**Background**

Nursing homes and rehabilitation clinics give moxibustion: a burning stick of mugwort is moved slowly over the skin to warm it. An attendant holds the stick for up to half an hour, in the smoke. We need a mobile moxibustion robot, an arm on a cart that is pushed to the bed and does this work under supervision.

**Goals**

- Treat upward-facing skin, 600 to 850 mm above the floor, up to 600 mm out from the cart's foremost edge.
- Carry 5 kg at the tool flange, treatment head included.
- Move over the skin at up to 100 mm/s and keep the burner at least 50 mm away from it.
- Find the treatment points, watch skin temperature and notice contact.
- Draw off and filter the smoke, also after an emergency stop.
- Sink no more than 20 mm at the burner if power fails. One attendant must then be able to push the arm off the patient.
- Keep the outside of the burner's housing below 70 °C.

**Constraints**

- 400 a year, at a factory cost of no more than 12,000 euro.
- At most 115 kg, so that one person can push it.
- Passes a doorway 850 mm wide.
- Does not tip when someone leans on the outstretched, fully loaded arm with 80 N.
- 230 V mains, 1150 W, by a detachable lead for an IEC 60320 C14 inlet.
- Tool flange to ISO 9409-1-50-4-M6, for other heads later.
- Burns the usual moxa sticks, 40 mm thick and 120 mm long.
- An emergency stop within reach on either side of the cart.
- Staff change sticks and filters, and empty the ash, without tools.

The designer's answer:

## What the bed asks of the arm

The worst point is high and far. With skin at 850, a 60 mm gap and a head 300 mm long, the wrist centre stands at 1210. I put the shoulder at 865, so the wrist is 345 above it. Links of 455 and 495 mm give 950 mm, which leaves √(950² − 345²) = 885 mm of level reach.

The heaviest case is the arm held out level. I take all 5 kg on the burner's axis at mid height, √(145² + 190²) = 239 mm from the wrist centre.

## Layout choices

| Choice | Taken | Rejected | Why it loses |
|---|---|---|---|
| Joints | two in each of three L-shaped housings | one housing per joint | six castings instead of three |
| Burner | 145 mm beside the last axis | on that axis | burner and hose spigot are 280 mm long; below the sensor they put the mouth at 447 mm instead of 300 |
| Stance | wide floor plate | castors under the narrow body, with ballast | see below |
| Smoke hose | outside the arm | through the joints | a 26 mm hose does not pass a 15 mm bore |

The last three axes meet in one point, so the head tilts without moving the wrist centre. The first axis leans 20° toward the bed. This puts the shoulder 220 × sin 20° = 75 mm ahead of its mounting plate, which can then sit well inside the frame.

## Keeping a light cart upright

Castors under a body 320 mm wide would touch the floor about 100 mm from the middle. Some 86 kg there resist with 84 N m, and the loaded arm held sideways asks about 103. The cart would fall by itself, and ballast for the 80 N lean would be about 110 kg. The mass limit rules that out.

The castors therefore stand on 600 x 560 mm, under an H-shaped plate of 690 x 650 x 12. Its four legs leave the brake pedals free. Two 4 mm cheeks and a bulkhead are welded on it, and a 15 mm arm plate between the cheeks. The arm plate's tabs pass through them.

## Six joints from three cartridges

Treatment is slow, so small motors with a 101:1 strain wave reducer suit it. Each joint is a cartridge, run in on the bench.

| Joint | Load, N m | Motor × 101 × 0.65 | Reducer, average / peak | Brake slips at |
|---|---|---|---|---|
| J1 | 41 | 157 | 140 / 204 | 97 |
| J2 | 119 | 157 | 140 / 204 | 187 |
| J3 | 55 | 82 | 64 / 107 | 97 |
| J4 to J6 | up to 14 | 16 | 14 / 36 | 25 |

For J2, the payload gives 5 × 9.81 × 1.189 = 58 N m and the links about 61. For J4 it gives 5 × 9.81 × 0.239 = 12 N m, and forearm and wrist, which stand to one side of that axis, add about 2. J1 sees only the part due to its lean, 119 × sin 20° = 41 N m. Crossed rollers in each reducer take the tilting load; J4's, among the smallest, see about 30 N m from the payload and 49 more from an 80 N lean, still to be checked against their rating.

The links need little strength. At the upper arm's slimmest section, 55 x 82 with a 4.5 mm wall, even J2's full peak gives 204,000 / 14,900 = 14 MPa, and J1's, sideways, 204,000 / 11,700 = 17; A356 yields at about 80 even as cast.

## Stopping without trapping the patient

A pin that locks the rotor solidly would load the reducer with the rotor's whole run-out and pin the arm on the patient. Here the pin drops between eight teeth of a light star, which slips on a friction lining. For J2 that is 135 N × 25 mm × (0.4 + 0.15) × 101 = 187 N m. J1 holds far less, so it has J3's spring of 70 N and slips at 97 N m, which makes the arm easier to push aside.

The price is some sag. Tooth and pin leave 33° of free turn at the large rotors, or 0.33° at the joint. A pin that lands on a tooth first can let the rotor turn a whole pitch of 45°, or 0.45° at the joint.

## Fire at the end of an arm

The stick stands on a grate below its guide tube, and a steel follower feeds it by weight. Gauze under the grate holds ash and sparks. A thin shield round the ember protects the tip's wall.

Smoke rises round the tube into the hose. The ember's 150 W warm 4 g of air a second by about 37 K. In the cart it passes a tar trap, a prefilter, a fine filter, carbon and the blower.

The hose's near side is 150 mm from J6, and the forearm hub's cap ends at 131, so the hose swings past. Camera, laser, skin thermometer and distance sensor look out from under the bracket. A force sensor above it notices contact.

## Materials and processes at 400 a year

The cost aim decides the large parts. Dies for five castings, or injection tools for covers over half a metre long, would be spread over too few carts.

| Pieces | Material | Process | What it asks of the shape |
|---|---|---|---|
| Housings, upper arm, forearm | A356 | sand cast, milled | one core each, 4.5 mm walls, openings for core and screws |
| Motor casings, output shafts, pedestal, tool flange | 6061-T6 | turned, drilled | seats in line |
| Rotor shafts, brake hubs | C45 | turned, drilled | magnet seat and journal in one chucking |
| Frame plates | S235 | laser cut, welded, coated | tabs, tapped holes |
| Hood, side frames, panels, plinth | ABS | thermoformed, routed | draft, even wall |
| Joint caps | PC-ABS | injection moulded | 2.5 mm wall, small tools |
| Head shell, lower cover | PC-ABS V0 | injection moulded | 1° draft |
| Tip | bakelite, for the heat | compression moulded | air windows and clip groove cut afterwards |
| Burner, filter can | 304 | tube, laser, weld | flat blanks and plain tube |
| Head bracket | 6061-T6 | milled | two set-ups on a five-axis machine |

Reducers, motors, bearings, sensors, supplies, blower and castors are bought.

## Cables and hose

One 48 V and CAN bus runs from board to board through the hollow shafts. The hose and an 18 mm head cable are strapped outside. As the arm turns, they slide through lined grommets in the hood, and a weight on each loop in the cart draws the slack back.

Either stop button cuts the 48 V and drops all brakes. The 24 V stays on, so the blower keeps running.

## Order of assembly and service

1. Build and run in the cartridges; mark J1's, whose softer spring would let the arm fall if it sat in J2; dowel and screw two into each housing.
2. Weld and coat the frame; add castors, hood, shoulder module, electrics, filter and covers.
3. Add upper arm, elbow, forearm and wrist. Their screws are reached through the cap openings.
4. Thread the bus, close the caps, mount the head, then strap on hose and cable.

Thumb screws hold the front door, filter lid and grate. The tip has a bayonet with one thumb screw as its lock.

## Check against the brief

| Target | Result | Verdict |
|---|---|---|
| Reach 600 mm | 885 + 145 − 254 = 776 mm, burner pointing outward, measured from a pedal turned forward | met by geometry; hose slack to be tested |
| 5 kg | J4 just reaches its average rating of 14 N m in the worst pose, the others stay below theirs; the pull of hose and cable comes on top | J4's average with that pull to be worked out, and a size 20 cartridge fitted if it passes 14; then to be tested |
| 100 mm/s | J3 turns about 20°/s at the far edge, of 140; close to the cart the burner must point sideways, or the wrist comes too near J1's leaning axis | met at the far edge; close in to be tested |
| 50 mm from the skin | planned at 60, but the brakes' sag of 16 leaves 44 | missed after a stop: plan at least 66 plus the fall, or ask the buyer whether the 50 holds then too; to be tested |
| Points, skin temperature, contact | sensors fitted | to be tested |
| Smoke | blower runs on after a stop; capture unproven | to be tested |
| Sink 20 mm | about 16 mm at 600 mm out, with 0.45° at every joint; the fall while the pins drop comes on top and may take 4 mm | fall to be worked out from the pins' drop time, then to be tested |
| Push the arm away | J1 has J3's brake spring, which slips at 97 N m and still holds J1's 41; it asks 97 / (1.19 × cos 20°) = 87 N sideways when outstretched and 97 / (0.6 × cos 20°) = 172 N at 0.6 m, where J2's spring would ask about 330 N and the cart might tip first; swung aside, the arm also climbs because J1 leans, which adds up to 41 / (0.6 × cos 20°) = 73 N | to be tested on the braked cart, also nearer than 0.6 m, where it takes more force; at 0.45 m, 97 / (0.45 × cos 20°) = 229 N already passes the 95 × 9.81 × 0.25 / 1.1 = 212 N that tip the cart sideways, so J1's brake needs a hand release |
| Housing below 70 °C | estimated at 56 °C | to be tested |
| 12,000 euro | castings, formed covers and shared cartridges serve it | not costed |
| 115 kg | estimated at 95 to 100 kg | to be weighed |
| Doorway 850 mm | 740 mm with pedals turned outward | met |
| No tipping at 80 N | about 110 N toward the bed, from estimated masses | to be tested |
| 1150 W | 16 A × 48 V + 150 W = 918 W, so the supplies need 80 % efficiency | to be tested |
| Flange | bolt circle, centring bore, threads and dowel as asked; the flange is 80 mm across at the joint, so its last 10 mm are turned down to the standard's 63 | met by geometry; to be tested with other heads |
| Inlet, sticks, two stops, no tools | C14; 42 x 143 mm of room for a 40 x 120 stick and the follower's 20; a stop on each side panel; thumb screws and bayonet | met |

Three more weak spots stay open. The joints have limits in software only, with no hard stops; these must be added before release. Hose and cable narrow the usable ranges, which must be worked out for the whole treatment field. Lifting a braked, outstretched arm straight up means overcoming its weight as well as the clutch, so the attendant should push it sideways; the buyer has yet to say whether that will do.

design.py (build123d, millimetres) builds the pieces and their assembly, and ends with product, the parts list, where each made piece names the folder of its shop programs. Its other words: bodies: what moves as one, the first standing still; joins: how the copies of a body hold; joints: a tree, each at 0 in the pose drawn; couples: gears, screws, belts and cables; cables: drawn only; order: each copy with the way it comes from, and how far; show: about six seconds of the product at work; yearly: how many are made in a year; spec: the ratings, loads, sizes and flows of such a product; drives: what moves each axis; tools: tool points with their payload; tolerances: datums, sizes and fits that matter, by piece. Part 1 of 4:

FILE: design.py
"""Moxibustion robot: a six-axis arm of three dual-joint modules on a cart, with a burner head and a smoke filter."""
import math
from types import SimpleNamespace as Sizes

from build123d import *


# ---- Skeleton
SHOULDER = (-110, 0, 865)  # where J1 and J2 meet
TILT = 20  # J1 leans toward the bed
BASE_DROP = 220  # shoulder to the arm plate
UPPER_ARM, FOREARM = 455, 495
POSE = (184, 14.2, 75.3, 158.5, 119.1, -5.6)  # J1 to J6

# ---- Joint cartridges: z = 0 is the seat of the reducer's flange, +z the output
RATIO = 101
CASING_FLANGE, CASING_WALL = 3, 2
OUTPUT_FLANGE, LINK_WALL, PILOT_HIGH = 3, 7, 3
PRELOAD_HIGH, PRELOAD_STRIP, CASING_SHOULDER, RIM_HIGH = 1.2, 0.25, 1, 6.3  # the rear bearing floats on a wave spring
HUB_GAP, HUB_FLANGE, HUB_WEB, HUB_LONG, ENCODER_THICK = 0.7, 1, 1.2, 7, 2
LINING_THICK, STAR_THICK, BRAKE_SPRING_HIGH, CLIP_THICK, CLIP_GROOVE = 0.7, 1, 1.5, 0.8, 0.4  # the slip clutch, from the hub's flange rearward
STAR_TEETH, TOOTH_WIDE, WAVES, SPRING_BITE = 8, 3, 6, 0.15
FLANGE_DOWEL, FLANGE_DOWEL_DEEP = (3, 12), 5
DOWEL_PRESS, DOWEL_END_ROOM = 0.04, 0.5  # the output dowel, ISO 2338 h8, is tight in the output shaft's flange; it slides into the H7 holes of reducer and link, and stays off their floors
SHAFT_PILOT_PLAY, DOWEL_POSITION = 0.08, 0.02  # on diameter: the output shaft's pilot and its dowel enter the reducer together
STANDOFF_HIGH, BOARD_THICK, PLUG_CONTACT, PLUG_HIGH, TERMINAL_WIRE = 6, 1.6, 6, 19, 5
STANDOFF_ANGLES, LEAD_ANGLE = (60, 180, 300), 120
SOLENOID_D, SOLENOID_HIGH, SOLENOID_FOOT, SOLENOID_EARS, PIN_D, PIN_OUT, PIN_STROKE = 9, 15, 2, (4.5, 7.5), 3, 2, 3
SLIP, GLUE, PRESS = 0.04, 0.05, 0.09  # on diameter
CLEAR = {2.5: 2.7, 3: 3.4, 4: 4.5, 5: 5.5, 6: 6.6, 8: 9}
PITCH = {2.5: 0.45, 3: 0.5, 4: 0.7, 5: 0.8, 6: 1, 8: 1.25}
LARGE_REAR = Sizes(name="Large", tube=18, bore=15, out_ring=30, ring_in=33, ring_room=42, ring=47, pin_r=29, post_r=35, post=3, board=77, board_hole=14, lead_r=34.5, lead=5, amps=14,
                   motor_plug=(8, -17), phase_pitch=5, brake_plug=(26, 12), bore_plug=(-21, 1), link_plug=(-17, 20))
SMALL_REAR = Sizes(name="Small", tube=12, bore=9.5, out_ring=19, ring_in=20, ring_room=26.4, ring=29, pin_r=20, post_r=25, post=2.5, board=57, board_hole=9, lead_r=24.2, lead=4, amps=7.5,
                   motor_plug=(4, -12), phase_pitch=3.5, brake_plug=(18, 11), bore_plug=(-19.5, -8.5), link_plug=(-19.5, 8.5))


def cartridge(**sizes):
    """A joint size, with the places along its axis worked out from its reducer, motor and bearing."""
    j = Sizes(**sizes)
    j.collar_end = j.input_end - 2
    j.stack_front = j.collar_end - 2
    j.stack_rear = j.stack_front - j.stack
    j.wall_front = j.stack_rear - j.coil - j.coil_gap
    j.spring_seat = j.wall_front - j.bearing[2] - PRELOAD_HIGH
    j.wall_rear = j.spring_seat - CASING_SHOULDER
    j.hub_front = j.wall_rear - HUB_GAP
    j.shaft_rear = j.hub_front - HUB_FLANGE
    j.star_rear = j.shaft_rear - LINING_THICK - STAR_THICK
    j.clip_front = j.star_rear - BRAKE_SPRING_HIGH
    j.hub_rear = j.hub_front - HUB_LONG
    j.rim = j.wall_rear - RIM_HIGH
    j.encoder_face = j.hub_rear - ENCODER_THICK
    j.link_face = j.out_z + OUTPUT_FLANGE
    j.seat_d, j.pilot, j.ring_seat = j.body + 2 * CASING_WALL, j.shaft + 5, j.flange + 0.6
    j.dowel_at = j.out_circle / 2, 180 / j.out_screws  # radius and angle: midway between two screws
    j.skirt_r = j.circle / 2 + j.screw + 0.5
    return j


# rated: the reducer's largest average torque, which motor x ratio x 0.65 passes (157, 82, 16 N m); peak: its repeated peak; speed: the motor's at full torque
# dowel: diameter, length, depth of its hole in the reducer. It lets shaft and link fit one way only, and bears 205, 165 and 68 N m beside the screws' friction.
SIZE_25 = cartridge(size=25, flange=115, flange_t=9, circle=102, screws=12, screw=4, screw_l=20, body=90, depth=27.5, out_z=21, bore=29, shaft=35, out_d=76, out_circle=57, out_screws=12, out_screw=4,
                    input_d=42, input_end=-33.5, input_circle=35.5, input_screw=3, input_hole=3.8, input_screw_l=50, motor=85, stack=23, coil=5.5, coil_gap=1.5, gap_d=63, rotor_bore=51, bare_rim=2.2, bearing=(45, 55, 6), rear=LARGE_REAR,
                    dowel=(6, 16, 7), brake_spring=(0.5, 135), torque=2.4, rated=140, peak=204, speed=95, grams=(1428, 420, 140, 461, 191, 27))
SIZE_20 = cartridge(size=20, flange=95, flange_t=8, circle=84, screws=12, screw=3, screw_l=16, body=74, depth=25.5, out_z=19, bore=21, shaft=26, out_d=62, out_circle=46, out_screws=8, out_screw=4,
                    input_d=34, input_end=-31.5, input_circle=27.5, input_screw=3, input_hole=3.4, input_screw_l=45, motor=70, stack=18, coil=5, coil_gap=2.5, gap_d=51, rotor_bore=40, bare_rim=2, bearing=(35, 44, 5), rear=LARGE_REAR,
                    dowel=(6, 16, 7), brake_spring=(0.4, 70), torque=1.25, rated=64, peak=107, speed=140, grams=(940, 280, 82, 271, 112, 15))
SIZE_14 = cartridge(size=14, flange=74, flange_t=7, circle=64, screws=8, screw=3, screw_l=16, body=54, depth=26, out_z=19, bore=14, shaft=18, out_d=45, out_circle=34, out_screws=8, out_screw=3,
                    input_d=27, input_end=-32.5, input_circle=20.5, input_screw=3, input_hole=3.2, input_screw_l=30, motor=50, stack=8, coil=4, coil_gap=1.5, gap_d=35, rotor_bore=26, bare_rim=1.6, bearing=(25, 32, 4), rear=SMALL_REAR,
                    dowel=(4, 12, 4), brake_spring=(0.2, 28), torque=0.25, rated=14, peak=36, speed=180, grams=(490, 150, 52, 84, 33, 7))
OUTPUT_SCREW_L, FLANGE_THREAD = 16, 9

# ---- Dual-joint modules: one joint leaves along +x, the other along +z; the oval cap closes the outer corner.
# A row is a section: x, z on the inner side, x, z on the outer side, half width. turns: how far each cartridge is turned in its seat, so that the two boards' plugs pass each other.
CAST_WALL, SEAT_DEEP, LUG_D, LUG_DEEP, CAP_ANGLE = 4.5, 14, 13, 12, 56
SHOULDER_MODULE = Sizes(side=SIZE_25, side_seat=99, axial=SIZE_25, axial_seat=145, cap_at=19, cap_high=37, lugs=((28, 46), (28, -46), (-73, 0)), turns=(0, 0),
                        rows=((96, 61, 96, -61, 61), (84, 62, 62, -64, 64), (75, 65, 15, -66, 67), (69, 71, -43, -45, 68), (65, 81, -64, 15, 66), (63, 103, -62, 75, 63), (61, 142, -61, 142, 61)))
ELBOW_MODULE = Sizes(side=SIZE_20, side_seat=68, axial=SIZE_14, axial_seat=120, cap_at=21, cap_high=38, lugs=((14, 43), (14, -43), (-74, 0)), turns=(0, 0),
                     rows=((65, 49.5, 65, -49.5, 49.5), (59, 50.5, 40, -53, 52), (54.5, 53, 0, -57, 56), (51, 57.5, -48, -42, 59), (48.5, 66, -70, 12, 57), (47, 84, -62, 66, 51), (45.5, 110, -45.5, 110, 45.5)))
WRIST_MODULE = Sizes(side=SIZE_14, side_seat=60, axial=SIZE_14, axial_seat=113, cap_at=14, cap_high=33, lugs=((8, 35), (8, -35), (-68, 0)), turns=(90, 0),
                     rows=((57, 40, 57, -40, 40), (52, 41, 35, -43, 42), (48, 43.5, 0, -47, 45), (45, 48, -42, -34, 48), (43, 57, -63, 14, 47), (41.5, 80, -51, 66, 43), (40, 110, -40, 110, 40)))
CAP_WALL, CAP_BOSS_D, CAP_WELL_D, CAP_SCREW_L, CAP_LEAN = 2.5, 10, 6.4, 8, 0.5
CAP_SHAPE = ((0, 0), (0.35, 1.2), (0.62, 3), (0.82, 6.5), (0.95, 12), (1, 19))  # share of the height, and how far the side has drawn in
SHOULDER_RING, ELBOW_RING, ROLL_RING, WRIST_RING = 122, 99, 91, 80
ROLL_RING_SPAN = (-10, 1)
RING_GAP = 0.5

# ---- Links. A hub: its joint, the seat along its axis, the radius at the ring and at the cap, the cap's face and radius.
SHOULDER_HUB = Sizes(j=SIZE_25, seat=SHOULDER_MODULE.side_seat, r=SHOULDER_RING / 2, end_r=51, end=177, cap_r=48.5)
ELBOW_HUB = Sizes(j=SIZE_20, seat=ELBOW_MODULE.side_seat, r=ELBOW_RING / 2, end_r=46, end=131, cap_r=44)
WRIST_HUB = Sizes(j=SIZE_14, seat=WRIST_MODULE.side_seat, r=WRIST_RING / 2, end_r=39.5, end=122, cap_r=39)
ROUND_CAP_HIGH, CAP_SCREW_IN, CAP_LAND, LIP_DEEP = 9, 7, 12, 11
UPPER_ARM_ROWS = ((120, 0, 170, 0, 50), (113, 65, 176, 65, 51), (102, 130, 176, 130, 49), (92, 195, 170, 195, 46), (87, 260, 160, 260, 42), (83, 325, 148, 325, 40), (79, 390, 134, 390, 41), (82, 455, 124, 455, 42))
RIDGE_ROWS = ((150, 40, 170, 40, 18), (150, 85, 177, 85, 22), (150, 130, 180, 130, 20), (150, 175, 179, 175, 14), (150, 215, 174, 215, 7), (150, 235, 160, 235, 3))  # the keel on the outer face
FOOT_R, BEND_AT, BEND_TILT = ROLL_RING / 2, (2, 243), 21
FOREARM_ROWS = ((30, 160, -15, 205, 26), (56, 180, 10, 232, 36), (86, 222, 40, 262, 38), (109, 285, 57, 310, 36), (119, 358, 66, 368, 34), (118, 430, 69, 432, 34), (113, 495, 73, 495, 35))
FULLNESS = 2.3  # between an ellipse and a rounded square
BASE_D, BASE_THICK, BASE_CIRCLE, BASE_ROOM_D = 148, 18, 132, 96
BASE_DOWEL, BASE_DOWEL_ANGLES = (8, 20), (0, 90)  # the arm stands on its plate one way only
BASE_DOWEL_PROUD, BASE_SLOT = 8, 10  # the dowels stand in the arm plate; the pedestal takes one in a hole, and one in a slot that points at the hole
TOOL_FACE, TOOL_CIRCLE, TOOL_PILOT, TOOL_DOWEL, TOOL_RIM = 149, 50, 31.5, 6, (63, 10)  # ISO 9409-1-50-4-M6; the rim: diameter and height

# ---- Head, along J6 from the wrist centre; the burner stands HEAD_OFFSET beside that axis
HEAD_OFFSET, HEAD_R, TONGUE_R, TONGUE_BLEND = 145, 66, 46, 30
SENSOR_D, SENSOR_HIGH, SENSOR_CIRCLE = 76, 18, 64
BAND_TOP, BAND_BOTTOM, UPSTAND, UPSTAND_R = 154, 174, 14, (57, 63)
SHELL_TOP, SHELL_EDGE, SHELL_WALL = 44, 16, 2.5
SHELL_SCREW_ANGLES, SHELL_SCREW_HIGH = (15, 135, 255), 7
COVER_FLOOR, COVER_RIM, HEAD_DRAFT = 206, 220, 1
COVER_SCREWS = ((-33, 32), (33, 32), (-33, 72), (33, 72))
CAMERA, CAMERA_AT, CAMERA_SCREW_SPAN, LENS_D, EAR = (42, 42, 28), 56, 54, 18, (8, 3)
TREATMENT_GAP = 60  # from the mouth to the skin
AIMING_AT, AIMING_UNIT, AIMING_POSTS, AIMING_SCREWS, EYE_D, EYE_PITCH = (-30, 195), (34, 18, 19), 6, ((-22.5, -24), (22.5, -24)), 8, 10  # its eyes' y and z
AIMING_WINDOW, AIMING_WINDOW_AT = (32, 20, 7), -19
TIP_END, TIP_NECK, TIP_R, TIP_WALL, TIP_COLLAR = 300, 260, 49, 3, 6
TIP_WINDOWS, WINDOW_HIGH, WINDOW_FROM_END, WINDOW_CUTTER, WINDOW_AT = 8, 5, 4, 20, 53
BAYONET_R, BAYONET_ANGLES, BAYONET_TURN, BAYONET_PLAY, INSERT = 55, (30, 150, 270), 12, 0.3, (5, 6)
STUD_THREAD, STUD_SHOULDER, STUD_HEAD = 4.5, (4, 2.5), (7, 1.8)  # DIN 923 M3
BURNER_PLATE_AT, BURNER_PLATE_D, BURNER_POST_R, BURNER_POST_ANGLES, STAINLESS_THICK = 212, 122, 48, (90, 210, 330), 2
FLUE_D, FLUE_TOP, BURNER_D, BURNER_SPAN, TUBE_WALL, FLUE_HOLE = 76, 80, 45, (116, 258), 1.5, 84
AIR_CIRCLE, AIR_HOLES, AIR_HOLE, STOP_BAR_AT, STOP_BAR = 59, 10, 9, 123.5, (5, 47)
GRATE_AT, GRATE_D, GRATE_THICK, GRATE_BAR, GRATE_PITCH, GRATE_EAR = 269, 50, 1.5, 1.5, 8, 10
MESH_AT, MESH_D, MESH_THICK, MESH_GAUZE, MESH_LEDGE, MESH_CLIP = 281.5, 92, 1.5, 0.3, 3.5, (88, 94.4, 1)
SHIELD_D, SHIELD_HIGH, SHIELD_HOLE, SHIELD_THICK, SHIELD_BEND = 84, 32, 78, 0.5, 1
STICK_D, STICK_L, FOLLOWER_HIGH = 40, 120, 20
SPIGOT_D, SPIGOT_L, SPIGOT_BEAD, CUFF_L, CLAMP_WIDE, HOSE_D, HEAD_CABLE_D = 20, 60, (21.6, 7), 22, 7, 26, 18
HOSE_EXIT, CABLE_EXIT = (-14, 17), (20, 22)  # from the burner's axis: far enough from J6 to swing past the forearm's hub
LOCK_ANGLE, LOCK_HIGH, LOCK_BUSH = 180, 216.5, (4.4, 6.5, 2)  # the bush: shank, flange and its height
LOCK_NOTCH, LOCK_POINT = (2.6, 4), (2, 5.3)  # width and depth; diameter and reach

# ---- Cart. The side outline: x, z and corner radius, counter-clockwise
OUTLINE = ((-190, 160, 20), (242, 160, 20), (242, 635, 90), (412, 700, 14), (415, 772, 62), (283, 844, 50), (54, 844, 60), (-190, 704, 130))
CART_MIDDLE = (OUTLINE[0][0] + OUTLINE[1][0]) / 2
CHEEK_IN, CHEEK_THICK, CHEEK_GROW = 114, 4, 4
FRAME_EDGE, FRAME_HIGH, FRAME_WALL, FRAME_GROW, FRAME_FLARE, FRAME_BORDER, FRAME_ROUND = 125, 31, 3, 9, 10, 26, 6
PANEL_THICK = 3
PANEL_SCREWS = ((178, 829), (-103, 736), (396, 742), (226, 400), (-174, 400), (226, 200), (-174, 200))
SCOOP_MOUTH = ((150, 646, 45), (204, 646, 45), (302, 760, 50), (298, 809, 16), (84, 809, 16), (84, 740, 60))
SCOOP_FLOOR = ((106, 764, 6), (276, 764, 6), (288, 776, 6), (287, 799, 8), (95, 799, 8), (95, 776, 6))
SCOOP_DEEP = 21
HANDLE_AT, HANDLE_SPAN, HANDLE_END_D, HANDLE_WAIST, HANDLE_THICK, HANDLE_FOOT, HANDLE_FOOT_D = (188, 782), 160, 36, 19, 15, 22, 18
HANDLE_SPACER_D, CLINCH_NUT = 16, (8.7, 0.9, 11, 4)  # the nut: shank and its length, body and its height
STOP_AT, STOP_HOLE, STOP_DISC = (0, 700), 22.3, 56
STOP_POST_SPAN = 68  # two posts behind the panel take a blow on the button
VENT_AT, VENT_R, VENT_HOLE, VENT_PITCH = (105, 432), 64, 4, 11
HOOD_HALF, HOOD_WALL, HOOD_BOX = 124.5, 3.1, (-184, 435)  # its lower end along J1 and its rear end across J1, from the collar's top
COLLAR_DROP, COLLAR_R, COLLAR_FLARE, COLLAR_EDGE, COLLAR_HOLE = 73, 97, 10, 10, 154
PORT_ANGLE, HOSE_PORT, CABLE_PORT = 9, (52, 46), (-35, 28)  # up the front's curve; y and hole
SCREEN, SCREEN_AT, VESA = (170, 226, 12), 208, 75
FLOOR, FLOOR_AT, FLOOR_CORNER, FLOOR_WAIST, FLOOR_LEG = (690, 650, 12), 100, 20, 420, 90  # an H: its four legs leave the castors' pedals free
CASTOR_SPAN, CASTOR_BOLTS = (600, 560), (61.5, 51.5)
PLINTH, PLINTH_TOP, PLINTH_WALL, PLINTH_SCREWS = (680, 410, 32), 145, 3, ((-285, 150), (285, 150), (-150, 175), (150, 175))
PLINTH_FLARE, PLINTH_ROUND, PLINTH_CORNER = 5, 16, 50
ARM_PLATE, ARM_PLATE_HOLE, ARM_PLATE_TAB, SLOT_PLAY = (160, 15), 60, 60, 0.4
BULKHEAD_AT, BULKHEAD_TOP, BULKHEAD_THICK = 90, 720, 4
BAR, BAR_SCREWS = (30, 6), 80
FRONT_BARS, REAR_BARS, HOOD_BAR, SLOPE_BAR = (185, 535), (172, 555), 585, 45
DOOR_SPAN, COVER_THICK, COVER_LAP = (154, 554), 1.5, 4
INLET_AT, INLET_CUT, INLET_SCREWS, FAN_AT, FAN_SCREWS = (60, 250), (27.5, 47.5), 40, (0, 440), 71.5  # IEC 60320 C14 and an 80 mm fan
CHEEK_WINDOWS = ((-50, 360, 180, 380), (175, 250, 90, 160), (200, 715, 170, 60))  # centre and size
SPEAKER_AT, SPEAKER_SCREWS = (110, 432), 80
CAN_AT, CAN_D, CAN_HIGH, CAN_LEGS, CAN_PLATE, CAN_OUTLET = -50, 150, 229, 80, 3, 70
CAN_POST_R, CAN_POST_ANGLES, CAN_STOP_HIGH = 86, (60, 240, 330), 20  # two posts carry the lid, a short third one stops the can
HOSE_WEIGHT_D, CABLE_WEIGHT_D, WEIGHT_LONG, WEIGHT_AT, LOOP_FRONT, HOSE_LOOP, CABLE_LOOP = 40, 36, 70, 330, -112, 98, -100
GASKET, GASKET_FREE = 4, 6  # squeezed by a third
FILTERS = (("Carbon bed", 110, 900), ("Fine filter", 60, 180), ("Prefilter", 25, 40), ("Tar trap", 15, 160))  # height and grams
BLOWER, BLOWER_SCREWS = (100, 32), 84
EARTH_AT, COVER_EARTH_AT, TOOTHED_WASHER = (95, 128), (60, 200), (4.3, 8, 0.5)
# Units on the bulkhead: y, z, width, height, depth
UNITS = {"Drive supply": (-45, 290, 127, 295, 41), "Control supply": (68, 235, 80, 159, 30), "Braking resistor": (68, 395, 40, 100, 20), "Arm controller": (-42, 530, 130, 110, 55),
         "Safety unit": (68, 525, 60, 100, 70), "Vision computer": (-36, 652, 140, 86, 60)}
IO_BOARD, IO_BOARD_AT, IO_BOARD_HOLES, IO_PLUGS = (64, 90), (76, 655), (54, 80), ((18, -30), (-18, -30), (18, 30), (-18, 30))
# Straps: place along the link, width, and the middle of the loop that takes hose and cable
STRAP_THICK = 1.5
ARM_STRAP, ELBOW_STRAP, HUB_STRAP = (288, 20, (69, -25), 24), (90, 14, (-43, -56), 24), (181, 66, -33)

SECTION = Plane.XZ
UP = (Align.CENTER, Align.CENTER, Align.MIN)
DOWN = (Align.CENTER, Align.CENTER, Align.MAX)


# ======== Sketch and tool helpers
def polar(r, angle):
    return r * math.cos(math.radians(angle)), r * math.sin(math.radians(angle))


def bolt_circle(d, count, start=0):
    return [polar(d / 2, start + k * 360 / count) for k in range(count)]


def grid(x, y, at=(0, 0)):
    return [(at[0] + i * x / 2, at[1] + k * y / 2) for i, k in ((-1, -1), (1, -1), (1, 1), (-1, 1))]


def staggered(radius, pitch):
    """A round field of holes, row by row."""
    n = int(radius / pitch * 1.2) + 1
    spots = [((i + k % 2 / 2) * pitch, k * pitch * math.sqrt(3) / 2) for k in range(-n, n + 1) for i in range(-n, n + 1)[::1 if k % 2 else -1]]
    return [p for p in spots if math.hypot(*p) <= radius]


def half_section(profile):
    """The face that a turned piece is revolved from: points (radius, z)."""
    return Face(Wire.make_polygon([(r, 0, z) for r, z in profile]))


def spun(profile):
    return Solid.revolve(half_section(profile), 360, Axis.Z)


def ring_profile(inner, outer, z0, z1):
    return [(inner / 2, z0), (outer / 2, z0), (outer / 2, z1), (inner / 2, z1)]


def drill_depth(d, depth):
    return depth + 2.5 * PITCH[d]


def tapped(d, depth):
    """A blind thread going down from z = 0, with the tap drill's run-out and point."""
    core = round((d - PITCH[d]) * 20) / 40
    return spun([(0, 0), (d / 2, 0), (d / 2, -depth), (core, -depth), (core, -drill_depth(d, depth)), (0, -drill_depth(d, depth) - core * math.tan(math.radians(20)))])


def reamed(d, depth):
    """A blind dowel hole going down from z = 0, with the drill's run-out and point."""
    core = d / 2 - 0.1
    return spun([(0, 0), (d / 2, 0), (d / 2, -depth), (core, -depth), (core, -depth - 0.6), (0, -depth - 0.6 - core * math.tan(math.radians(20)))])


def corners_of(outline, grow=0):
    """For each corner of a counter-clockwise outline, grown outward: where its arc starts, its middle, its end, and its radius (negative if hollow)."""
    out = []
    for before, here, after in zip(outline[-1:] + outline[:-1], outline, outline[1:] + outline[:1]):
        p = Vector(*here[:2])
        a, b = (p - Vector(*before[:2])).normalized(), (Vector(*after[:2]) - p).normalized()
        turn = math.atan2(a.cross(b).Z, a.dot(b))
        outward = Vector(a.Y + b.Y, -a.X - b.X).normalized()
        p += outward * (grow / math.cos(turn / 2))
        r = math.copysign(max(here[2] + math.copysign(1, turn) * grow, min(here[2], 6)), turn)
        leg = r * math.tan(turn / 2)
        out.append((p - a * leg, p - outward * (r / math.cos(turn / 2) - r), p + b * leg, r))
    return out


def rounded_wire(outline, grow=0, z=0):
    arcs, lift = corners_of(outline, grow), Vector(0, 0, z)
    return Wire([e for arc, after in zip(arcs, arcs[1:] + arcs[:1]) for e in (Edge.make_three_point_arc(*(p + lift for p in arc[:3])), Edge.make_line(arc[2] + lift, after[0] + lift))])


def rounded_face(outline, grow=0, z=0):
    return Face(rounded_wire(outline, grow, z))


def box_outline(x, y, radius, at=(0, 0)):
    return tuple((*p, radius) for p in grid(x, y, at))


def closed_curve(points):
    """A smooth ring through the points, in four quarters, so that a loft can't twist."""
    n, ring = len(points) // 4, points + points[:1]
    ways = [(ring[(k * n + 1) % len(points)] - points[k * n - 1]) * 0.505 for k in range(4)]
    return Wire([Edge.make_spline(ring[k * n:k * n + n + 1], [ways[k], ways[(k + 1) % 4]], parameters=list(range(n + 1)), scale=False) for k in range(4)])


def flowing(rows, wall=0, fullness=2):
    """A smooth solid through oval sections that stand square to the xz plane; with a wall, the room inside it."""
    wires = []
    for k, row in enumerate(rows):
        a, b = Vector(row[0], 0, row[1]), Vector(row[2], 0, row[3])
        across, last, following = (b - a).normalized(), rows[max(k - 1, 0)], rows[min(k + 1, len(rows) - 1)]
        slant = [max(across.cross(Vector(following[i] - last[i], 0, following[i + 1] - last[i + 1]).normalized()).length, 0.6) for i in (0, 2)]
        a, b = a + across * (wall / slant[0]), b - across * (wall / slant[1])
        points = []
        for c, s in bolt_circle(2, 24):
            swell = (abs(c) ** fullness + abs(s) ** fullness) ** (-1 / fullness)
            points.append((a + b) / 2 + (a - b) / 2 * (c * swell) + Vector(0, (row[4] - wall) * s * swell, 0))
        wires.append(closed_curve(points))
    return Solid.make_loft(wires)


def girth(body, plane, count=36):
    """Points round a body where a plane cuts it, in the plane's own x and y."""
    def hits(start, heading):
        line = Axis(plane.from_local_coords(start), plane.x_dir * heading[0] + plane.y_dir * heading[1])
        return sorted((plane.to_local_coords(p) for p, _ in body.find_intersection_points(line)), key=lambda p: p.dot(Vector(heading)))
    ends = hits((0, 0), (1, 0))
    return [Vector(p.X, p.Y) for p in (hits((ends[0] + ends[-1]) / 2, heading)[-1] for heading in bolt_circle(2, count))]


def grown(points, by, z=0):
    """A closed counter-clockwise row of points, moved outward."""
    ways = [(b - a).normalized() for a, b in zip(points[-1:] + points[:-1], points[1:] + points[:1])]
    return closed_curve([Vector(p.X + w.Y * by, p.Y - w.X * by, z) for p, w in zip(points, ways)])


# ======== Joint cartridges: what the maker turns and cuts
def tooth_r(rear):
    return rear.pin_r + 1


def clutch_d(rear):
    """The slip clutch's outside, 1 mm inside the brake's pin."""
    return 2 * rear.pin_r - PIN_D - 2


def race_wide(j):
    return (j.bearing[1] - j.bearing[0]) / 4


def flange_dowel(j, turn=0):
    return polar(j.circle / 2, turn + 180 / j.screws)


def casing_profile(j):
    seat, outer, shoulder = j.seat_d / 2 - SLIP / 2, j.motor / 2 + 3.5, j.motor / 2 - j.bare_rim + 1
    reducer, stator, bearing, recess = (j.body + SLIP) / 2, (j.motor + GLUE) / 2, (j.bearing[1] + SLIP / 2) / 2, tooth_r(j.rear) + 0.8
    return [(reducer + 0.5, 0), (j.ring_seat / 2 - 0.3, 0), (j.ring_seat / 2, -0.3), (j.ring_seat / 2, -CASING_FLANGE), (seat, -CASING_FLANGE), (seat, -j.depth - 2), (outer, -j.depth - 4), (outer, j.rim + 0.5), (outer - 0.5, j.rim),
            (recess, j.rim), (recess, j.wall_rear), (bearing - race_wide(j), j.wall_rear), (bearing - race_wide(j), j.spring_seat), (bearing, j.spring_seat), (bearing, j.wall_front - 0.3), (bearing + 0.3, j.wall_front), (shoulder, j.wall_front),
            (shoulder, j.stack_rear), (stator, j.stack_rear), (stator, -j.depth - 1), (stator + 0.5, -j.depth - 0.5), (reducer, -j.depth - 0.5), (reducer, -0.5)]


def post_places(j):
    return [polar(j.rear.post_r, a) for a in STANDOFF_ANGLES]


def solenoid_screws(j):
    return [(j.rear.pin_r + SOLENOID_EARS[0], side * SOLENOID_EARS[1]) for side in (-1, 1)]


def lead_place(j):
    return polar(j.rear.lead_r, LEAD_ANGLE)


def motor_casing(j):
    with BuildPart() as casing:
        revolve(half_section(casing_profile(j)), Axis.Z)
        with Locations(*bolt_circle(j.circle, j.screws)):
            Cylinder(CLEAR[j.screw] / 2, CASING_FLANGE, align=DOWN, mode=Mode.SUBTRACT)
        with Locations(flange_dowel(j)):
            Cylinder(FLANGE_DOWEL[0] / 2, CASING_FLANGE, align=DOWN, mode=Mode.SUBTRACT)
        with Locations(*[Location((*p, j.rim), (180, 0, 0)) for p in post_places(j)]):
            add(tapped(j.rear.post, 7), mode=Mode.SUBTRACT)
        with Locations(*[Location((*p, j.rim), (180, 0, 0)) for p in solenoid_screws(j)]):
            add(tapped(2.5, 6), mode=Mode.SUBTRACT)
        with Locations((*lead_place(j), j.rim)):  # the motor's leads come out here
            Cylinder(j.rear.lead / 2, j.wall_front + 3 - j.rim, align=UP, mode=Mode.SUBTRACT)
    return casing.part


def rotor_shaft_profile(j):
    collar, seat, journal, pilot, front = max(j.rotor_bore, j.input_d) / 2 + 2, (j.rotor_bore - SLIP) / 2, (j.bearing[0] + 0.01) / 2, (j.input_d + SLIP) / 2, j.input_end + 2
    return [(pilot + 0.3, front), (collar, front), (collar, j.collar_end), (seat, j.collar_end), (seat, j.wall_front + 2), (journal + 0.4, j.wall_front + 1), (journal + 0.4, j.wall_front), (journal, j.wall_front),
            (journal, j.shaft_rear + 0.3), (journal - 0.3, j.shaft_rear), (j.bore / 2, j.shaft_rear), (j.bore / 2, j.input_end), (pilot, j.input_end), (pilot, front - 0.3)]


def rotor_shaft(j):
    with BuildPart() as shaft:
        revolve(half_section(rotor_shaft_profile(j)), Axis.Z)
        with Locations(*[(*p, j.shaft_rear) for p in bolt_circle(j.input_circle, 6)]):
            Cylinder(j.input_hole / 2, j.input_end - j.shaft_rear, align=UP, mode=Mode.SUBTRACT)
    return shaft.part


def output_shaft_profile(j):
    tube, bore, pilot, top = (j.rear.tube - GLUE) / 2, j.rear.bore / 2, (j.pilot - SLIP) / 2, j.link_face + PILOT_HIGH
    spigot = (j.pilot - SHAFT_PILOT_PLAY) / 2
    return [(bore, top), (pilot - 0.5, top), (pilot, top - 0.5), (pilot, j.link_face), (j.out_d / 2, j.link_face), (j.out_d / 2, j.out_z), (spigot, j.out_z), (spigot, j.out_z - 1.2), (spigot - 0.3, j.out_z - 1.5),
            (tube + 0.4, j.out_z - 1.5), (tube + 0.4, j.encoder_face + 2), (tube, j.encoder_face + 2), (tube, j.encoder_face), (bore, j.encoder_face)]


def output_shaft(j):
    """Guards the cable from the spinning bore, and brings the joint's angle back to its encoder."""
    with BuildPart() as shaft:
        revolve(half_section(output_shaft_profile(j)), Axis.Z)
        with Locations(*[(*p, j.out_z) for p in bolt_circle(j.out_circle, j.out_screws)]):
            Cylinder(CLEAR[j.out_screw] / 2, OUTPUT_FLANGE, align=UP, mode=Mode.SUBTRACT)
        with Locations((*polar(*j.dowel_at), j.out_z)):
            Cylinder((j.dowel[0] - DOWEL_PRESS) / 2, OUTPUT_FLANGE, align=UP, mode=Mode.SUBTRACT)
    return shaft.part


def output_shaft_tolerances(j):
    """The dowel's hole is reamed in a jig that sits on the face and the pilot that meet the reducer."""
    face, pilot, hole = [j.out_d / 2 - 1, 0, j.out_z], [(j.pilot - SHAFT_PILOT_PLAY) / 2, 0, j.out_z - 0.6], [*polar(*j.dowel_at), j.out_z + OUTPUT_FLANGE / 2]
    return {"general": "ISO 2768-mK", "datums": [face, pilot], "features": [{"at": pilot, "size": "h7", "position": DOWEL_POSITION}, {"at": hole, "size": "H7", "position": DOWEL_POSITION}]}


def brake_hub_profile(j):
    flange, spigot, recess, pilot, seat = clutch_d(j.rear) / 2, j.rear.ring / 2, j.rear.ring_room / 2, (j.bearing[0] + SLIP) / 2, j.shaft_rear - HUB_WEB
    return [(pilot + 0.3, j.hub_front), (flange, j.hub_front), (flange, j.shaft_rear), (spigot, j.shaft_rear), (spigot, j.hub_rear + 0.3), (spigot - 0.3, j.hub_rear), (recess, j.hub_rear), (recess, seat),
            (j.bore / 2, seat), (j.bore / 2, j.shaft_rear), (pilot, j.shaft_rear), (pilot, j.hub_front - 0.3)]


def clip_groove(j):
    """Its floor's diameter, its rear flank and its width."""
    return j.rear.ring - 2 * CLIP_GROOVE, j.clip_front - CLIP_THICK, CLIP_THICK + 0.1


def brake_hub(j):
    """Centred on the rotor shaft's end. It carries the slip clutch, and centres the motor's encoder ring."""
    floor, flank, wide = clip_groove(j)
    with BuildPart() as hub:
        revolve(half_section(brake_hub_profile(j)), Axis.Z)
        revolve(half_section(ring_profile(floor, j.rear.ring + 1, flank, flank + wide)), Axis.Z, mode=Mode.SUBTRACT)
        with Locations(*[(*p, j.shaft_rear) for p in bolt_circle(j.input_circle, 6)]):
            Cylinder(j.input_screw / 2 + 0.1, HUB_WEB, align=DOWN, mode=Mode.SUBTRACT)
    return hub.part


def brake_star(rear):
    """A light ring of hard strip: the pin stops only this, and the rotor runs out on the lining."""
    with BuildPart() as star:
        with BuildSketch() as outline:
            Circle(clutch_d(rear) / 2)
            with PolarLocations(0, STAR_TEETH, 180 / STAR_TEETH):
                Rectangle(tooth_r(rear), TOOTH_WIDE, align=(Align.MIN, Align.CENTER))
            fillet(outline.vertices(), 0.5)
            Circle(rear.ring / 2 + 0.15, mode=Mode.SUBTRACT)
        extrude(amount=STAR_THICK)
    return star.part


def board_posts(rear):
    """The board looks away from the motor, so its y is the joint's -y."""
    return [polar(rear.post_r, -a) for a in STANDOFF_ANGLES]


def drive_board(rear):
    with BuildPart() as board:
        with BuildSketch():
            Circle(rear.board / 2)
            with Locations((rear.board / 2, 0)):  # the solenoid stands in this notch
                SlotOverall(2 * (rear.board / 2 - rear.pin_r) + SOLENOID_D + 2, SOLENOID_D + 2, mode=Mode.SUBTRACT)
            with Locations(polar(rear.board / 2, -LEAD_ANGLE)):  # and the motor's leads pass this one
                Circle(7, mode=Mode.SUBTRACT)
            Circle(rear.board_hole / 2, mode=Mode.SUBTRACT)
            with Locations(*board_posts(rear)):
                Circle(rear.post / 2 + 0.1, mode=Mode.SUBTRACT)
        extrude(amount=BOARD_THICK)
    return board.part


def joint_ring_profile(j, d, span=None):
    low, high = span or (-CASING_FLANGE, j.flange_t)
    bore = (j.ring_seat - PRESS) / 2
    return [(bore + 0.3, low), (d / 2 - 0.5, low), (d / 2, low + 0.5), (d / 2, high - 0.5), (d / 2 - 0.5, high), (bore, high), (bore, low + 0.3)]


def turned(profile):
    with BuildPart() as piece:
        revolve(half_section(profile), Axis.Z)
    return piece.part


# ======== Joint cartridges: what is bought
def reducer_housing(j):
    top, bore = j.out_z - 1, j.shaft / 2 + 0.45
    with BuildPart() as case:
        revolve(half_section([(bore, -j.depth), (j.body / 2 - 0.8, -j.depth), (j.body / 2, 0.8 - j.depth), (j.body / 2, 0), (j.flange / 2, 0), (j.flange / 2, j.flange_t), (j.body / 2, j.flange_t),
                              (j.body / 2, top - 0.8), (j.body / 2 - 0.8, top), (j.out_d / 2 + 0.45, top), (j.out_d / 2 + 0.45, 2), (bore, 2)]), Axis.Z)
        with Locations(*bolt_circle(j.circle, j.screws)):
            Cylinder(j.screw / 2 + 0.25, j.flange_t, align=UP, mode=Mode.SUBTRACT)
        with Locations(flange_dowel(j)):
            Cylinder(FLANGE_DOWEL[0] / 2, j.flange_t, align=UP, mode=Mode.SUBTRACT)
    return case.part


def reducer_output(j):
    with BuildPart() as disc:
        revolve(half_section([(j.shaft / 2 + 0.45, 2.3), (j.out_d / 2, 2.3), (j.out_d / 2, j.out_z), (j.pilot / 2, j.out_z), (j.pilot / 2, j.out_z - 2), (j.shaft / 2 + 0.45, j.out_z - 2)]), Axis.Z)
        with Locations(*[(*p, j.out_z) for p in bolt_circle(j.out_circle, j.out_screws)]):
            Cylinder(j.out_screw / 2, 8, align=DOWN, mode=Mode.SUBTRACT)
        with Locations((*polar(*j.dowel_at), j.out_z)):
            Cylinder(j.dowel[0] / 2, j.dowel[2], align=DOWN, mode=Mode.SUBTRACT)
    return disc.part


def reducer_input(j):
    with BuildPart() as shaft:
        revolve(half_section([(j.bore / 2, j.input_end), (j.input_d / 2 - 0.4, j.input_end), (j.input_d / 2, j.input_end + 0.4), (j.input_d / 2, -j.depth - 0.4), (j.shaft / 2, -j.depth - 0.4), (j.shaft / 2, j.out_z - 2.5), (j.bore / 2, j.out_z - 2.5)]), Axis.Z)
        with Locations(*[(*p, j.input_end) for p in bolt_circle(j.input_circle, 6)]):
            Cylinder(j.input_screw / 2, 1 - j.depth - j.input_end, align=UP, mode=Mode.SUBTRACT)
    return shaft.part


def stator(j):
    outer, inner, bevel = j.motor / 2 - j.bare_rim, j.gap_d / 2 + 1.3, j.coil * 0.3
    ends = [[(outer, z), (outer, z + way * (j.coil - bevel)), (outer - bevel, z + way * j.coil), (inner + bevel, z + way * j.coil), (inner, z + way * (j.coil - bevel)), (inner, z)] for z, way in ((j.stack_front, 1), (j.stack_rear, -1))]
    with BuildPart() as stack:
        revolve(half_section([(j.motor / 2, j.stack_front), *ends[0], (j.gap_d / 2, j.stack_front), (j.gap_d / 2, j.stack_rear), *ends[1][::-1], (j.motor / 2, j.stack_rear)]), Axis.Z)
        with Locations((0, 0, j.stack_rear)), PolarLocations(j.gap_d / 2, 18):  # slot mouths
            Box(2, 1.2, j.stack, align=UP, mode=Mode.SUBTRACT)
    return stack.part


def rotor(j):
    with BuildPart() as magnets:
        revolve(half_section(ring_profile(j.rotor_bore, j.gap_d - 1.2, j.stack_rear - 2, j.collar_end)), Axis.Z)
        with Locations((0, 0, j.stack_rear - 2)), PolarLocations(j.gap_d / 2 - 0.6, 20):  # between the magnets
            Box(3, 0.5, j.stack + 4, align=UP, mode=Mode.SUBTRACT)
    return magnets.part


def bearing_ring(j, outer):
    """The row of balls is drawn as a ridge on the inner ring."""
    d, big, wide = j.bearing
    split, middle, ball, face = (d + big) / 4 + (0.05 if outer else -0.05), j.wall_front - wide / 2, wide / 5, (big if outer else d) / 2
    return turned([(face, j.wall_front), (face, j.wall_front - wide), (split, j.wall_front - wide), (split, middle - ball), (split + ball, middle), (split, middle + ball), (split, j.wall_front)])


def wave_spring(inner, outer, strip, gap):
    """One turn with a gap. It sits between z = 0 and gap, and is drawn a little into both."""
    steps, swing, sections = 8 * WAVES, (gap - strip) / 2 + SPRING_BITE, []
    for k in range(steps):
        z = (gap - strip) / 2 - swing * math.cos(2 * math.pi * WAVES * (k + 2) / steps)
        sections.append(Rot(0, 0, 360 * k / steps) * half_section(ring_profile(inner, outer, z, z + strip)))
    with BuildPart() as spring:
        loft(sections)
    return spring.part


def preload_spring(j):
    return wave_spring(j.bearing[1] - 2 * race_wide(j) + 0.2, j.bearing[1] - 0.3, PRELOAD_STRIP, PRELOAD_HIGH)


def brake_spring(j):
    return wave_spring(j.rear.ring + 0.4, clutch_d(j.rear) - 0.6, j.brake_spring[0], BRAKE_SPRING_HIGH)


def brake_lining(rear):
    return turned(ring_profile(rear.ring + 0.5, clutch_d(rear), 0, LINING_THICK))


def retaining_ring(inner, outer, thick):
    """An open ring of flat spring wire, which snaps into its groove."""
    with BuildPart() as ring:
        revolve(half_section(ring_profile(inner, outer, 0, thick)), Axis.Z, 345)
    return ring.part


def brake_clip(rear):
    return retaining_ring(rear.ring - 2 * CLIP_GROOVE, clutch_d(rear), CLIP_THICK)


def motor_encoder_ring(rear):
    lip = (rear.ring_room - GLUE) / 2
    return turned([(rear.ring_in / 2, 0), (lip - 1, 0), (lip - 1, 1.2), (lip, 1.2), (lip, 0), (rear.ring / 2, 0), (rear.ring / 2, -ENCODER_THICK), (rear.ring_in / 2, -ENCODER_THICK)])


def output_encoder_ring(rear):
    return turned(ring_profile(rear.tube, rear.out_ring, 0, ENCODER_THICK))


def v_ring(j):
    """Stretched over the reducer's nose; its lip presses on the face of the link."""
    r, bore, foot = j.body / 2, j.body / 2 * 0.978, j.out_z - 5.5
    return turned([(bore, foot), (r + 3, foot), (r + 3, j.out_z - 1), (r + 1.8, j.out_z), (r + 4.5, j.link_face - 0.5), (r + 4, j.link_face + 0.4), (bore, j.out_z - 0.5)])


def make_brake_solenoid():
    ears = [(SOLENOID_EARS[0], side * SOLENOID_EARS[1]) for side in (-1, 1)]
    with BuildPart() as solenoid:
        with BuildSketch():
            Circle(SOLENOID_D / 2)
            with Locations(*ears):
                Circle(2.8)
            with Locations((3.6, 0)):
                Rectangle(4.4, 2 * SOLENOID_EARS[1])
            with Locations(*ears):
                Circle(CLEAR[2.5] / 2, mode=Mode.SUBTRACT)
        extrude(amount=SOLENOID_FOOT)
        Cylinder(SOLENOID_D / 2, SOLENOID_HIGH, align=UP)
        add(spun([(0, 0), (PIN_D / 2 + 0.05, 0), (PIN_D / 2 + 0.05, 4), (2.55, 4), (2.55, 10 + PIN_STROKE), (0, 10 + PIN_STROKE)]), mode=Mode.SUBTRACT)
    return solenoid.part


def make_brake_pin():
    """Drawn pulled in, as under power; the solenoid's spring drops it between the star's teeth."""
    return turned([(0, -PIN_OUT), (PIN_D / 2 - 0.3, -PIN_OUT), (PIN_D / 2, 0.3 - PIN_OUT), (PIN_D / 2, 4 + PIN_STROKE), (2.5, 4 + PIN_STROKE), (2.5, 10 + PIN_STROKE), (0, 10 + PIN_STROKE)])


# ======== Modules
def cap_plane(m):
    c, s = polar(1, CAP_ANGLE)
    return Plane(Vector(-s, 0, -c) * m.cap_at, x_dir=(c, 0, -s), z_dir=(-s, 0, -c))


def side_seat(m):
    return Location((m.side_seat, 0, 0), (0, 90, 0))


def axial_seat(m):
    return Location((0, 0, m.axial_seat))


def module_seats(m):
    return ((m.side, side_seat(m)), (m.axial, axial_seat(m)))


def module_room(m, wall=CAST_WALL):
    """What the core leaves free: all but the wall, the two seats and the lugs for the cap's screws."""
    with BuildPart() as room:
        add(flowing(m.rows, wall))
        for j, seat in module_seats(m):
            with Locations(seat * Pos(0, 0, -CASING_FLANGE - SEAT_DEEP)):
                Cylinder(j.flange / 2 + 12, 30, align=UP, mode=Mode.SUBTRACT)
        with Locations(*[cap_plane(m).location * Pos(*p, -LUG_DEEP) for p in m.lugs]):
            Cylinder(LUG_D / 2, LUG_DEEP + 3, align=UP, mode=Mode.SUBTRACT)
    return room.part


def module_body(m):
    with BuildPart() as body:
        add(flowing(m.rows))
        if m.rows[-1][1] < m.axial_seat - CASING_FLANGE:  # a nose under the wide ring
            with Locations((0, 0, m.axial_seat - CASING_FLANGE)):
                Cylinder(m.axial.flange / 2, SEAT_DEEP, align=DOWN)
    return body.part


def module_housing(m):
    with BuildPart() as housing:
        add(module_body(m))
        add(module_room(m), mode=Mode.SUBTRACT)
        with Locations(cap_plane(m)):
            Box(300, 300, 100, align=UP, mode=Mode.SUBTRACT)
        for (j, seat), turn in zip(module_seats(m), m.turns):
            r, face = j.seat_d / 2, -CASING_FLANGE
            with Locations(seat):
                add(spun([(0, face), (r + 0.5, face), (r, face - 0.5), (r, face - SEAT_DEEP - 1), (0, face - SEAT_DEEP - 1)]), mode=Mode.SUBTRACT)
            with Locations(*[seat * Pos(*p, face) for p in bolt_circle(j.circle, j.screws)]):
                add(tapped(j.screw, FLANGE_THREAD), mode=Mode.SUBTRACT)
            with Locations(seat * Pos(*flange_dowel(j, turn), face)):
                add(reamed(FLANGE_DOWEL[0], FLANGE_DOWEL_DEEP), mode=Mode.SUBTRACT)
        with Locations(*[cap_plane(m).location * Pos(*p) for p in m.lugs]):
            add(tapped(3, 7), mode=Mode.SUBTRACT)
    return housing.part


def oval_cap_body(m, wall=0):
    rim = girth(flowing(m.rows), cap_plane(m))
    long, wide = (max(p.X for p in rim) - min(p.X for p in rim)) / 2, max(p.Y for p in rim)
    mid = max(p.X for p in rim) - long
    wires = []
    for share, drawn_in in CAP_SHAPE:
        less, z = drawn_in + wall * (1.05 - 0.3 * share), share * (m.cap_high - wall)
        lean = CAP_LEAN * z / 2  # one end runs on in the line of the side joint's barrel
        wires.append(closed_curve([Vector(mid - lean + (p.X - mid) * (1 - (less + lean) / long), p.Y * (1 - less / wide), z) for p in rim]))
    return Solid.make_loft(wires)


def screw_well(high):
    """The counterbore of a cap's screw, with draft."""
    return spun([(0, -1), (CLEAR[3] / 2, -1), (CLEAR[3] / 2, CAP_WALL), (CAP_WELL_D / 2, CAP_WALL), (CAP_WELL_D / 2 + high / 60, high), (0, high)])


def cap_room(inside, places, high):
    with BuildPart() as room:
        add(inside)
        with Locations(*places):
            Cone(CAP_BOSS_D / 2, CAP_BOSS_D / 2 + high / 60, high, align=UP, mode=Mode.SUBTRACT)
    return max(room.solids(), key=lambda s: s.volume)


def cap(outside, inside, places, high):
    with BuildPart() as shell:
        add(outside)
        add(cap_room(inside, places, high), mode=Mode.SUBTRACT)
        with Locations(*places):
            add(screw_well(high), mode=Mode.SUBTRACT)
    return shell.part


def oval_cap_parts(m):
    return oval_cap_body(m), oval_cap_body(m, CAP_WALL), m.lugs, m.cap_high + 2


def round_cap_body(r, wall=0):
    r, high = r - wall, ROUND_CAP_HIGH - wall
    with BuildPart() as body:
        with BuildSketch(SECTION):
            with BuildLine():
                Polyline((0, high), (0, 0), (r, 0), (r - 0.2, high - 5.5))
                edge = TangentArc((r - 0.2, high - 5.5), (r - 4.5, high - 1.3), tangent=(-0.1, 1))
                TangentArc((0, high), edge @ 1, tangent=(1, 0))
            make_face()
        revolve(axis=Axis.Z)
    return body.part


def cap_screws(r):
    return bolt_circle(2 * (r - CAP_SCREW_IN), 3, 90)


def round_cap_parts(r):
    return round_cap_body(r), round_cap_body(r, CAP_WALL), cap_screws(r), ROUND_CAP_HIGH + 2


# ======== Links
def hub_place(hub, z):
    return Location((hub.seat, 0, z), (0, 90, 0))


def skirt(j):
    return j.flange_t + RING_GAP


def hub_body(hub):
    start, end = skirt(hub.j), hub.end - hub.seat
    with BuildPart() as body:
        with BuildSketch(SECTION):
            with BuildLine():
                Polyline((hub.end_r, end), (0, end), (0, start), (hub.r, start))
                TangentArc((hub.r, start), (hub.end_r, end), tangent=(0, 1))
            make_face()
        revolve(axis=Axis.Z)
    return body.part


def hub_room(hub):
    floor, end, mouth = hub.j.link_face + LINK_WALL, hub.end - hub.seat, hub.cap_r - CAP_LAND
    return spun([(0, floor), (hub.r - CAST_WALL - 1.5, floor), (hub.end_r - CAST_WALL + 0.5, end - LIP_DEEP), (mouth, end - LIP_DEEP), (mouth, end + 20), (0, end + 20)])


def link_seat(j, start, r):
    """What is machined out of a link where it sits on a joint: room for the flange screws, the face and the pilot."""
    return spun([(0, start - 1), (r, start - 1), (r, j.link_face), (j.pilot / 2 + 0.5, j.link_face), (j.pilot / 2, j.link_face + 0.5), (j.pilot / 2, j.link_face + LINK_WALL + 1), (0, j.link_face + LINK_WALL + 1)])


def link_room(tube, hubs):
    with BuildPart() as room:
        add(tube)
        for hub, z in hubs:
            with Locations(hub_place(hub, z)):
                Cylinder(hub.j.skirt_r + CAST_WALL, hub.j.link_face + LINK_WALL, align=UP, mode=Mode.SUBTRACT)
                add(hub_room(hub))
    return room.part


UPPER_HUBS, FOREARM_HUBS = ((SHOULDER_HUB, 0), (ELBOW_HUB, UPPER_ARM)), ((WRIST_HUB, FOREARM),)
FOOT_PLACE, FOOT_START, FOOT_SKIRT_R = Pos(0, 0, ELBOW_MODULE.axial_seat), ROLL_RING_SPAN[1] + RING_GAP, SIZE_14.flange / 2 + 1.5
BEND = Location((BEND_AT[0], 0, BEND_AT[1]), (0, -BEND_TILT, 0))


def upper_arm_body():
    with BuildPart() as body:
        add(flowing(UPPER_ARM_ROWS, 0, FULLNESS))
        add(flowing(RIDGE_ROWS))
        for hub, z in UPPER_HUBS:
            with Locations(hub_place(hub, z)):
                add(hub_body(hub))
    return body.part


def upper_arm_room():
    return link_room(flowing(UPPER_ARM_ROWS, CAST_WALL, FULLNESS), UPPER_HUBS)

def link(body, room, hubs, seats=(), lids=()):
    with BuildPart() as casting:
        add(body)
        add(room, mode=Mode.SUBTRACT)
        for j, place, start, r in [*seats, *((hub.j, hub_place(hub, z), skirt(hub.j), hub.j.skirt_r) for hub, z in hubs)]:
            with Locations(place):
                add(link_seat(j, start, r), mode=Mode.SUBTRACT)
            with Locations(*[place * Pos(*p, j.link_face) for p in bolt_circle(j.out_circle, j.out_screws)]):
                Cylinder(CLEAR[j.out_screw] / 2, LINK_WALL + 0.5, align=UP, mode=Mode.SUBTRACT)
            with Locations(place * Pos(*polar(*j.dowel_at), j.link_face)):
                Cylinder(j.dowel[0] / 2, LINK_WALL + 0.5, align=UP, mode=Mode.SUBTRACT)
        for hub, z in hubs:  # where the cutter runs out round the two faces
            with Locations(hub_place(hub, z) * Pos(0, 0, skirt(hub.j))):
                Cylinder(hub.r + 1, 10, align=DOWN, mode=Mode.SUBTRACT)
            with Locations(hub_place(hub, z) * Pos(0, 0, hub.end - hub.seat)):
                Cylinder(hub.end_r + 1, 10, align=UP, mode=Mode.SUBTRACT)
        for place, r in lids:
            with Locations(place):
                Cylinder(r + 1, 30, align=UP, mode=Mode.SUBTRACT)
        for place, r in [*lids, *((hub_place(hub, z) * Pos(0, 0, hub.end - hub.seat), hub.cap_r) for hub, z in hubs)]:
            with Locations(*[place * Pos(*p) for p in cap_screws(r)]):
                add(tapped(3, 7), mode=Mode.SUBTRACT)
    return casting.part


def make_upper_arm():
    return link(upper_arm_body(), upper_arm_room(), UPPER_HUBS)


def forearm_body():
    with BuildPart() as body:
        with Locations(FOOT_PLACE * Pos(0, 0, FOOT_START)):
            Cylinder(FOOT_R, 170, align=UP)
        with Locations(BEND):  # the rim falls away round the cap
            add(spun([(0, 0), (WRIST_HUB.cap_r, 0), (WRIST_HUB.cap_r + 36, -9), (WRIST_HUB.cap_r + 36, 100), (0, 100)]), mode=Mode.SUBTRACT)
        add(flowing(FOREARM_ROWS, 0, FULLNESS))
        with Locations(hub_place(WRIST_HUB, FOREARM)):
            add(hub_body(WRIST_HUB))
    return body.part


def forearm_room():
    floor = ELBOW_MODULE.axial_seat + SIZE_14.link_face + LINK_WALL
    with BuildPart() as room:
        with Locations((0, 0, floor)):
            Cylinder(FOOT_R - CAST_WALL, 130, align=UP)
        with Locations(BEND * Pos(0, 0, -LIP_DEEP)):
            Box(200, 200, 100, align=UP, mode=Mode.SUBTRACT)
        add(link_room(flowing(FOREARM_ROWS, CAST_WALL, FULLNESS), FOREARM_HUBS))
        with Locations(BEND * Pos(0, 0, -LIP_DEEP)):
            Cylinder(WRIST_HUB.cap_r + 3, 40, align=UP, mode=Mode.SUBTRACT)
            Cylinder(WRIST_HUB.cap_r - CAP_LAND, LIP_DEEP + 20, align=UP)
    return room.part


def make_forearm():
    return link(forearm_body(), forearm_room(), FOREARM_HUBS, [(SIZE_14, FOOT_PLACE, FOOT_START, FOOT_SKIRT_R)], [(BEND, WRIST_HUB.cap_r)])


PEDESTAL_END = BASE_DROP - SHOULDER_MODULE.axial_seat
BASE_DOWELS = [polar(BASE_CIRCLE / 2, a) for a in BASE_DOWEL_ANGLES]
BASE_SLOT_TURN = sum(BASE_DOWEL_ANGLES) / 2 + 90
TOOL_END = TOOL_FACE - WRIST_MODULE.axial_seat


def pedestal_profile():
    j, r = SIZE_25, SHOULDER_RING / 2
    floor = j.link_face + LINK_WALL
    return [(j.skirt_r, skirt(j)), (r, skirt(j)), (r, PEDESTAL_END - BASE_THICK - 6), (r + 6, PEDESTAL_END - BASE_THICK), (BASE_D / 2, PEDESTAL_END - BASE_THICK), (BASE_D / 2, PEDESTAL_END - 1), (BASE_D / 2 - 1, PEDESTAL_END),
            (BASE_ROOM_D / 2 + 6, PEDESTAL_END), (BASE_ROOM_D / 2 + 6, floor + 6), (BASE_ROOM_D / 2, floor), (j.pilot / 2, floor), (j.pilot / 2, j.link_face + 0.5), (j.pilot / 2 + 0.5, j.link_face), (j.skirt_r, j.link_face)]


def make_pedestal():
    j = SIZE_25
    with BuildPart() as pedestal:
        revolve(half_section(pedestal_profile()), Axis.Z)
        with Locations(*[(*p, j.link_face) for p in bolt_circle(j.out_circle, j.out_screws)]):
            Cylinder(CLEAR[j.out_screw] / 2, LINK_WALL, align=UP, mode=Mode.SUBTRACT)
        with Locations(*[(*p, PEDESTAL_END) for p in bolt_circle(BASE_CIRCLE, 4, 45)]):
            add(tapped(8, 13), mode=Mode.SUBTRACT)
        with Locations((*polar(*j.dowel_at), j.link_face)):
            Cylinder(j.dowel[0] / 2, LINK_WALL, align=UP, mode=Mode.SUBTRACT)
        with Locations((*BASE_DOWELS[0], PEDESTAL_END)):
            add(reamed(BASE_DOWEL[0], BASE_DOWEL[1] / 2), mode=Mode.SUBTRACT)
        with BuildSketch(Plane.XY.offset(PEDESTAL_END)), Locations(BASE_DOWELS[1]):
            SlotOverall(BASE_SLOT, BASE_DOWEL[0], BASE_SLOT_TURN)
        extrude(amount=-BASE_DOWEL[1] / 2, mode=Mode.SUBTRACT)
    return pedestal.part


def tool_flange_profile():
    j, r, rim, step = SIZE_14, WRIST_RING / 2, TOOL_RIM[0] / 2, TOOL_END - TOOL_RIM[1]
    return [(j.skirt_r, skirt(j)), (r, skirt(j)), (r, step - 1), (r - 1, step), (rim, step), (rim, TOOL_END - 1), (rim - 1, TOOL_END), (TOOL_PILOT / 2 + 0.5, TOOL_END), (TOOL_PILOT / 2, TOOL_END - 0.5), (TOOL_PILOT / 2, TOOL_END - 4), (j.pilot / 2, TOOL_END - 4),
            (j.pilot / 2, j.link_face + 0.5), (j.pilot / 2 + 0.5, j.link_face), (j.skirt_r, j.link_face)]


TOOL_SCREWS, DOWEL_AT = bolt_circle(TOOL_CIRCLE, 4, 22.5), polar(TOOL_CIRCLE / 2, 67.5)
JOINT_DOWEL_DEEP = SIZE_14.dowel[1] - SIZE_14.dowel[2] - OUTPUT_FLANGE + 2 * DOWEL_END_ROOM


def make_tool_flange():
    j = SIZE_14
    with BuildPart() as flange:
        revolve(half_section(tool_flange_profile()), Axis.Z)
        with Locations(*[(*p, TOOL_END) for p in bolt_circle(j.out_circle, j.out_screws)]):
            CounterBoreHole(CLEAR[j.out_screw] / 2, 3, TOOL_END - j.link_face - LINK_WALL, TOOL_END - j.link_face)
        with Locations(*[(*p, TOOL_END) for p in TOOL_SCREWS]):
            add(tapped(6, 9.5), mode=Mode.SUBTRACT)
        with Locations((*DOWEL_AT, TOOL_END)):
            add(reamed(TOOL_DOWEL, 7), mode=Mode.SUBTRACT)
        with Locations(Location((*polar(*j.dowel_at), j.link_face), (180, 0, 0))):
            add(reamed(j.dowel[0], JOINT_DOWEL_DEEP), mode=Mode.SUBTRACT)
    return flange.part


def strap(body, at, wide, loop, loop_r):
    """A hook-and-loop band round a link, with a loop for hose and cable."""
    ends = [(girth(body, Plane.XY.offset(z)), z) for z in (at - wide / 2, at + wide / 2)]
    with BuildPart() as band:
        add(Solid.make_loft([grown(points, STRAP_THICK, z) for points, z in ends]))
        with Locations((*loop, at)):
            Cylinder(loop_r + STRAP_THICK, wide - 2)
            Cylinder(loop_r, wide - 2, mode=Mode.SUBTRACT)
        add(Solid.make_loft([grown(points, 0.2, z) for points, z in ends]), mode=Mode.SUBTRACT)
    return band.part


def make_arm_strap():
    return strap(flowing(UPPER_ARM_ROWS, 0, FULLNESS), *ARM_STRAP)


def make_elbow_strap():
    return strap(flowing(ELBOW_MODULE.rows), *ELBOW_STRAP)


HUB_STRAP_PLACE = Rot(HUB_STRAP[2], 0, 0) * Pos(*HUB_STRAP[:2])


def make_hub_strap():
    """Bundles hose and cable, and sticks to the shoulder hub."""
    with BuildPart() as band:
        with BuildSketch():
            SlotOverall(HOSE_D + HEAD_CABLE_D + 9, HOSE_D + 5)
            SlotOverall(HOSE_D + HEAD_CABLE_D + 6, HOSE_D + 2, mode=Mode.SUBTRACT)
        extrude(amount=11, both=True)
        with Locations(HUB_STRAP_PLACE.inverse() * hub_place(SHOULDER_HUB, 0)):
            add(hub_body(SHOULDER_HUB), mode=Mode.SUBTRACT)
    return max(band.solids(), key=lambda s: s.volume)


# ======== Head: z runs down along J6
BURNER_AXIS, SLOPE = Pos(0, HEAD_OFFSET), math.tan(math.radians(HEAD_DRAFT))
SENSOR_SCREWS = bolt_circle(SENSOR_CIRCLE, 4, 67.5)
BURNER_POSTS = [polar(BURNER_POST_R, a) for a in BURNER_POST_ANGLES]
CAMERA_SCREWS = [(side * CAMERA_SCREW_SPAN / 2, CAMERA_AT) for side in (-1, 1)]
AIMING_TILT = math.degrees(math.atan2(HEAD_OFFSET - AIMING_AT[0], TIP_END + TREATMENT_GAP - AIMING_AT[1]))  # it looks past the tip's rim at the skin under the ember
AIR_PLACES = bolt_circle(AIR_CIRCLE, AIR_HOLES)
GRATE_POSTS = AIR_PLACES[::AIR_HOLES // 2]
BAYONET_PLACES = [polar(BAYONET_R, a) for a in BAYONET_ANGLES]
BRACKET_FLOOR = TOOL_FACE + SENSOR_HIGH
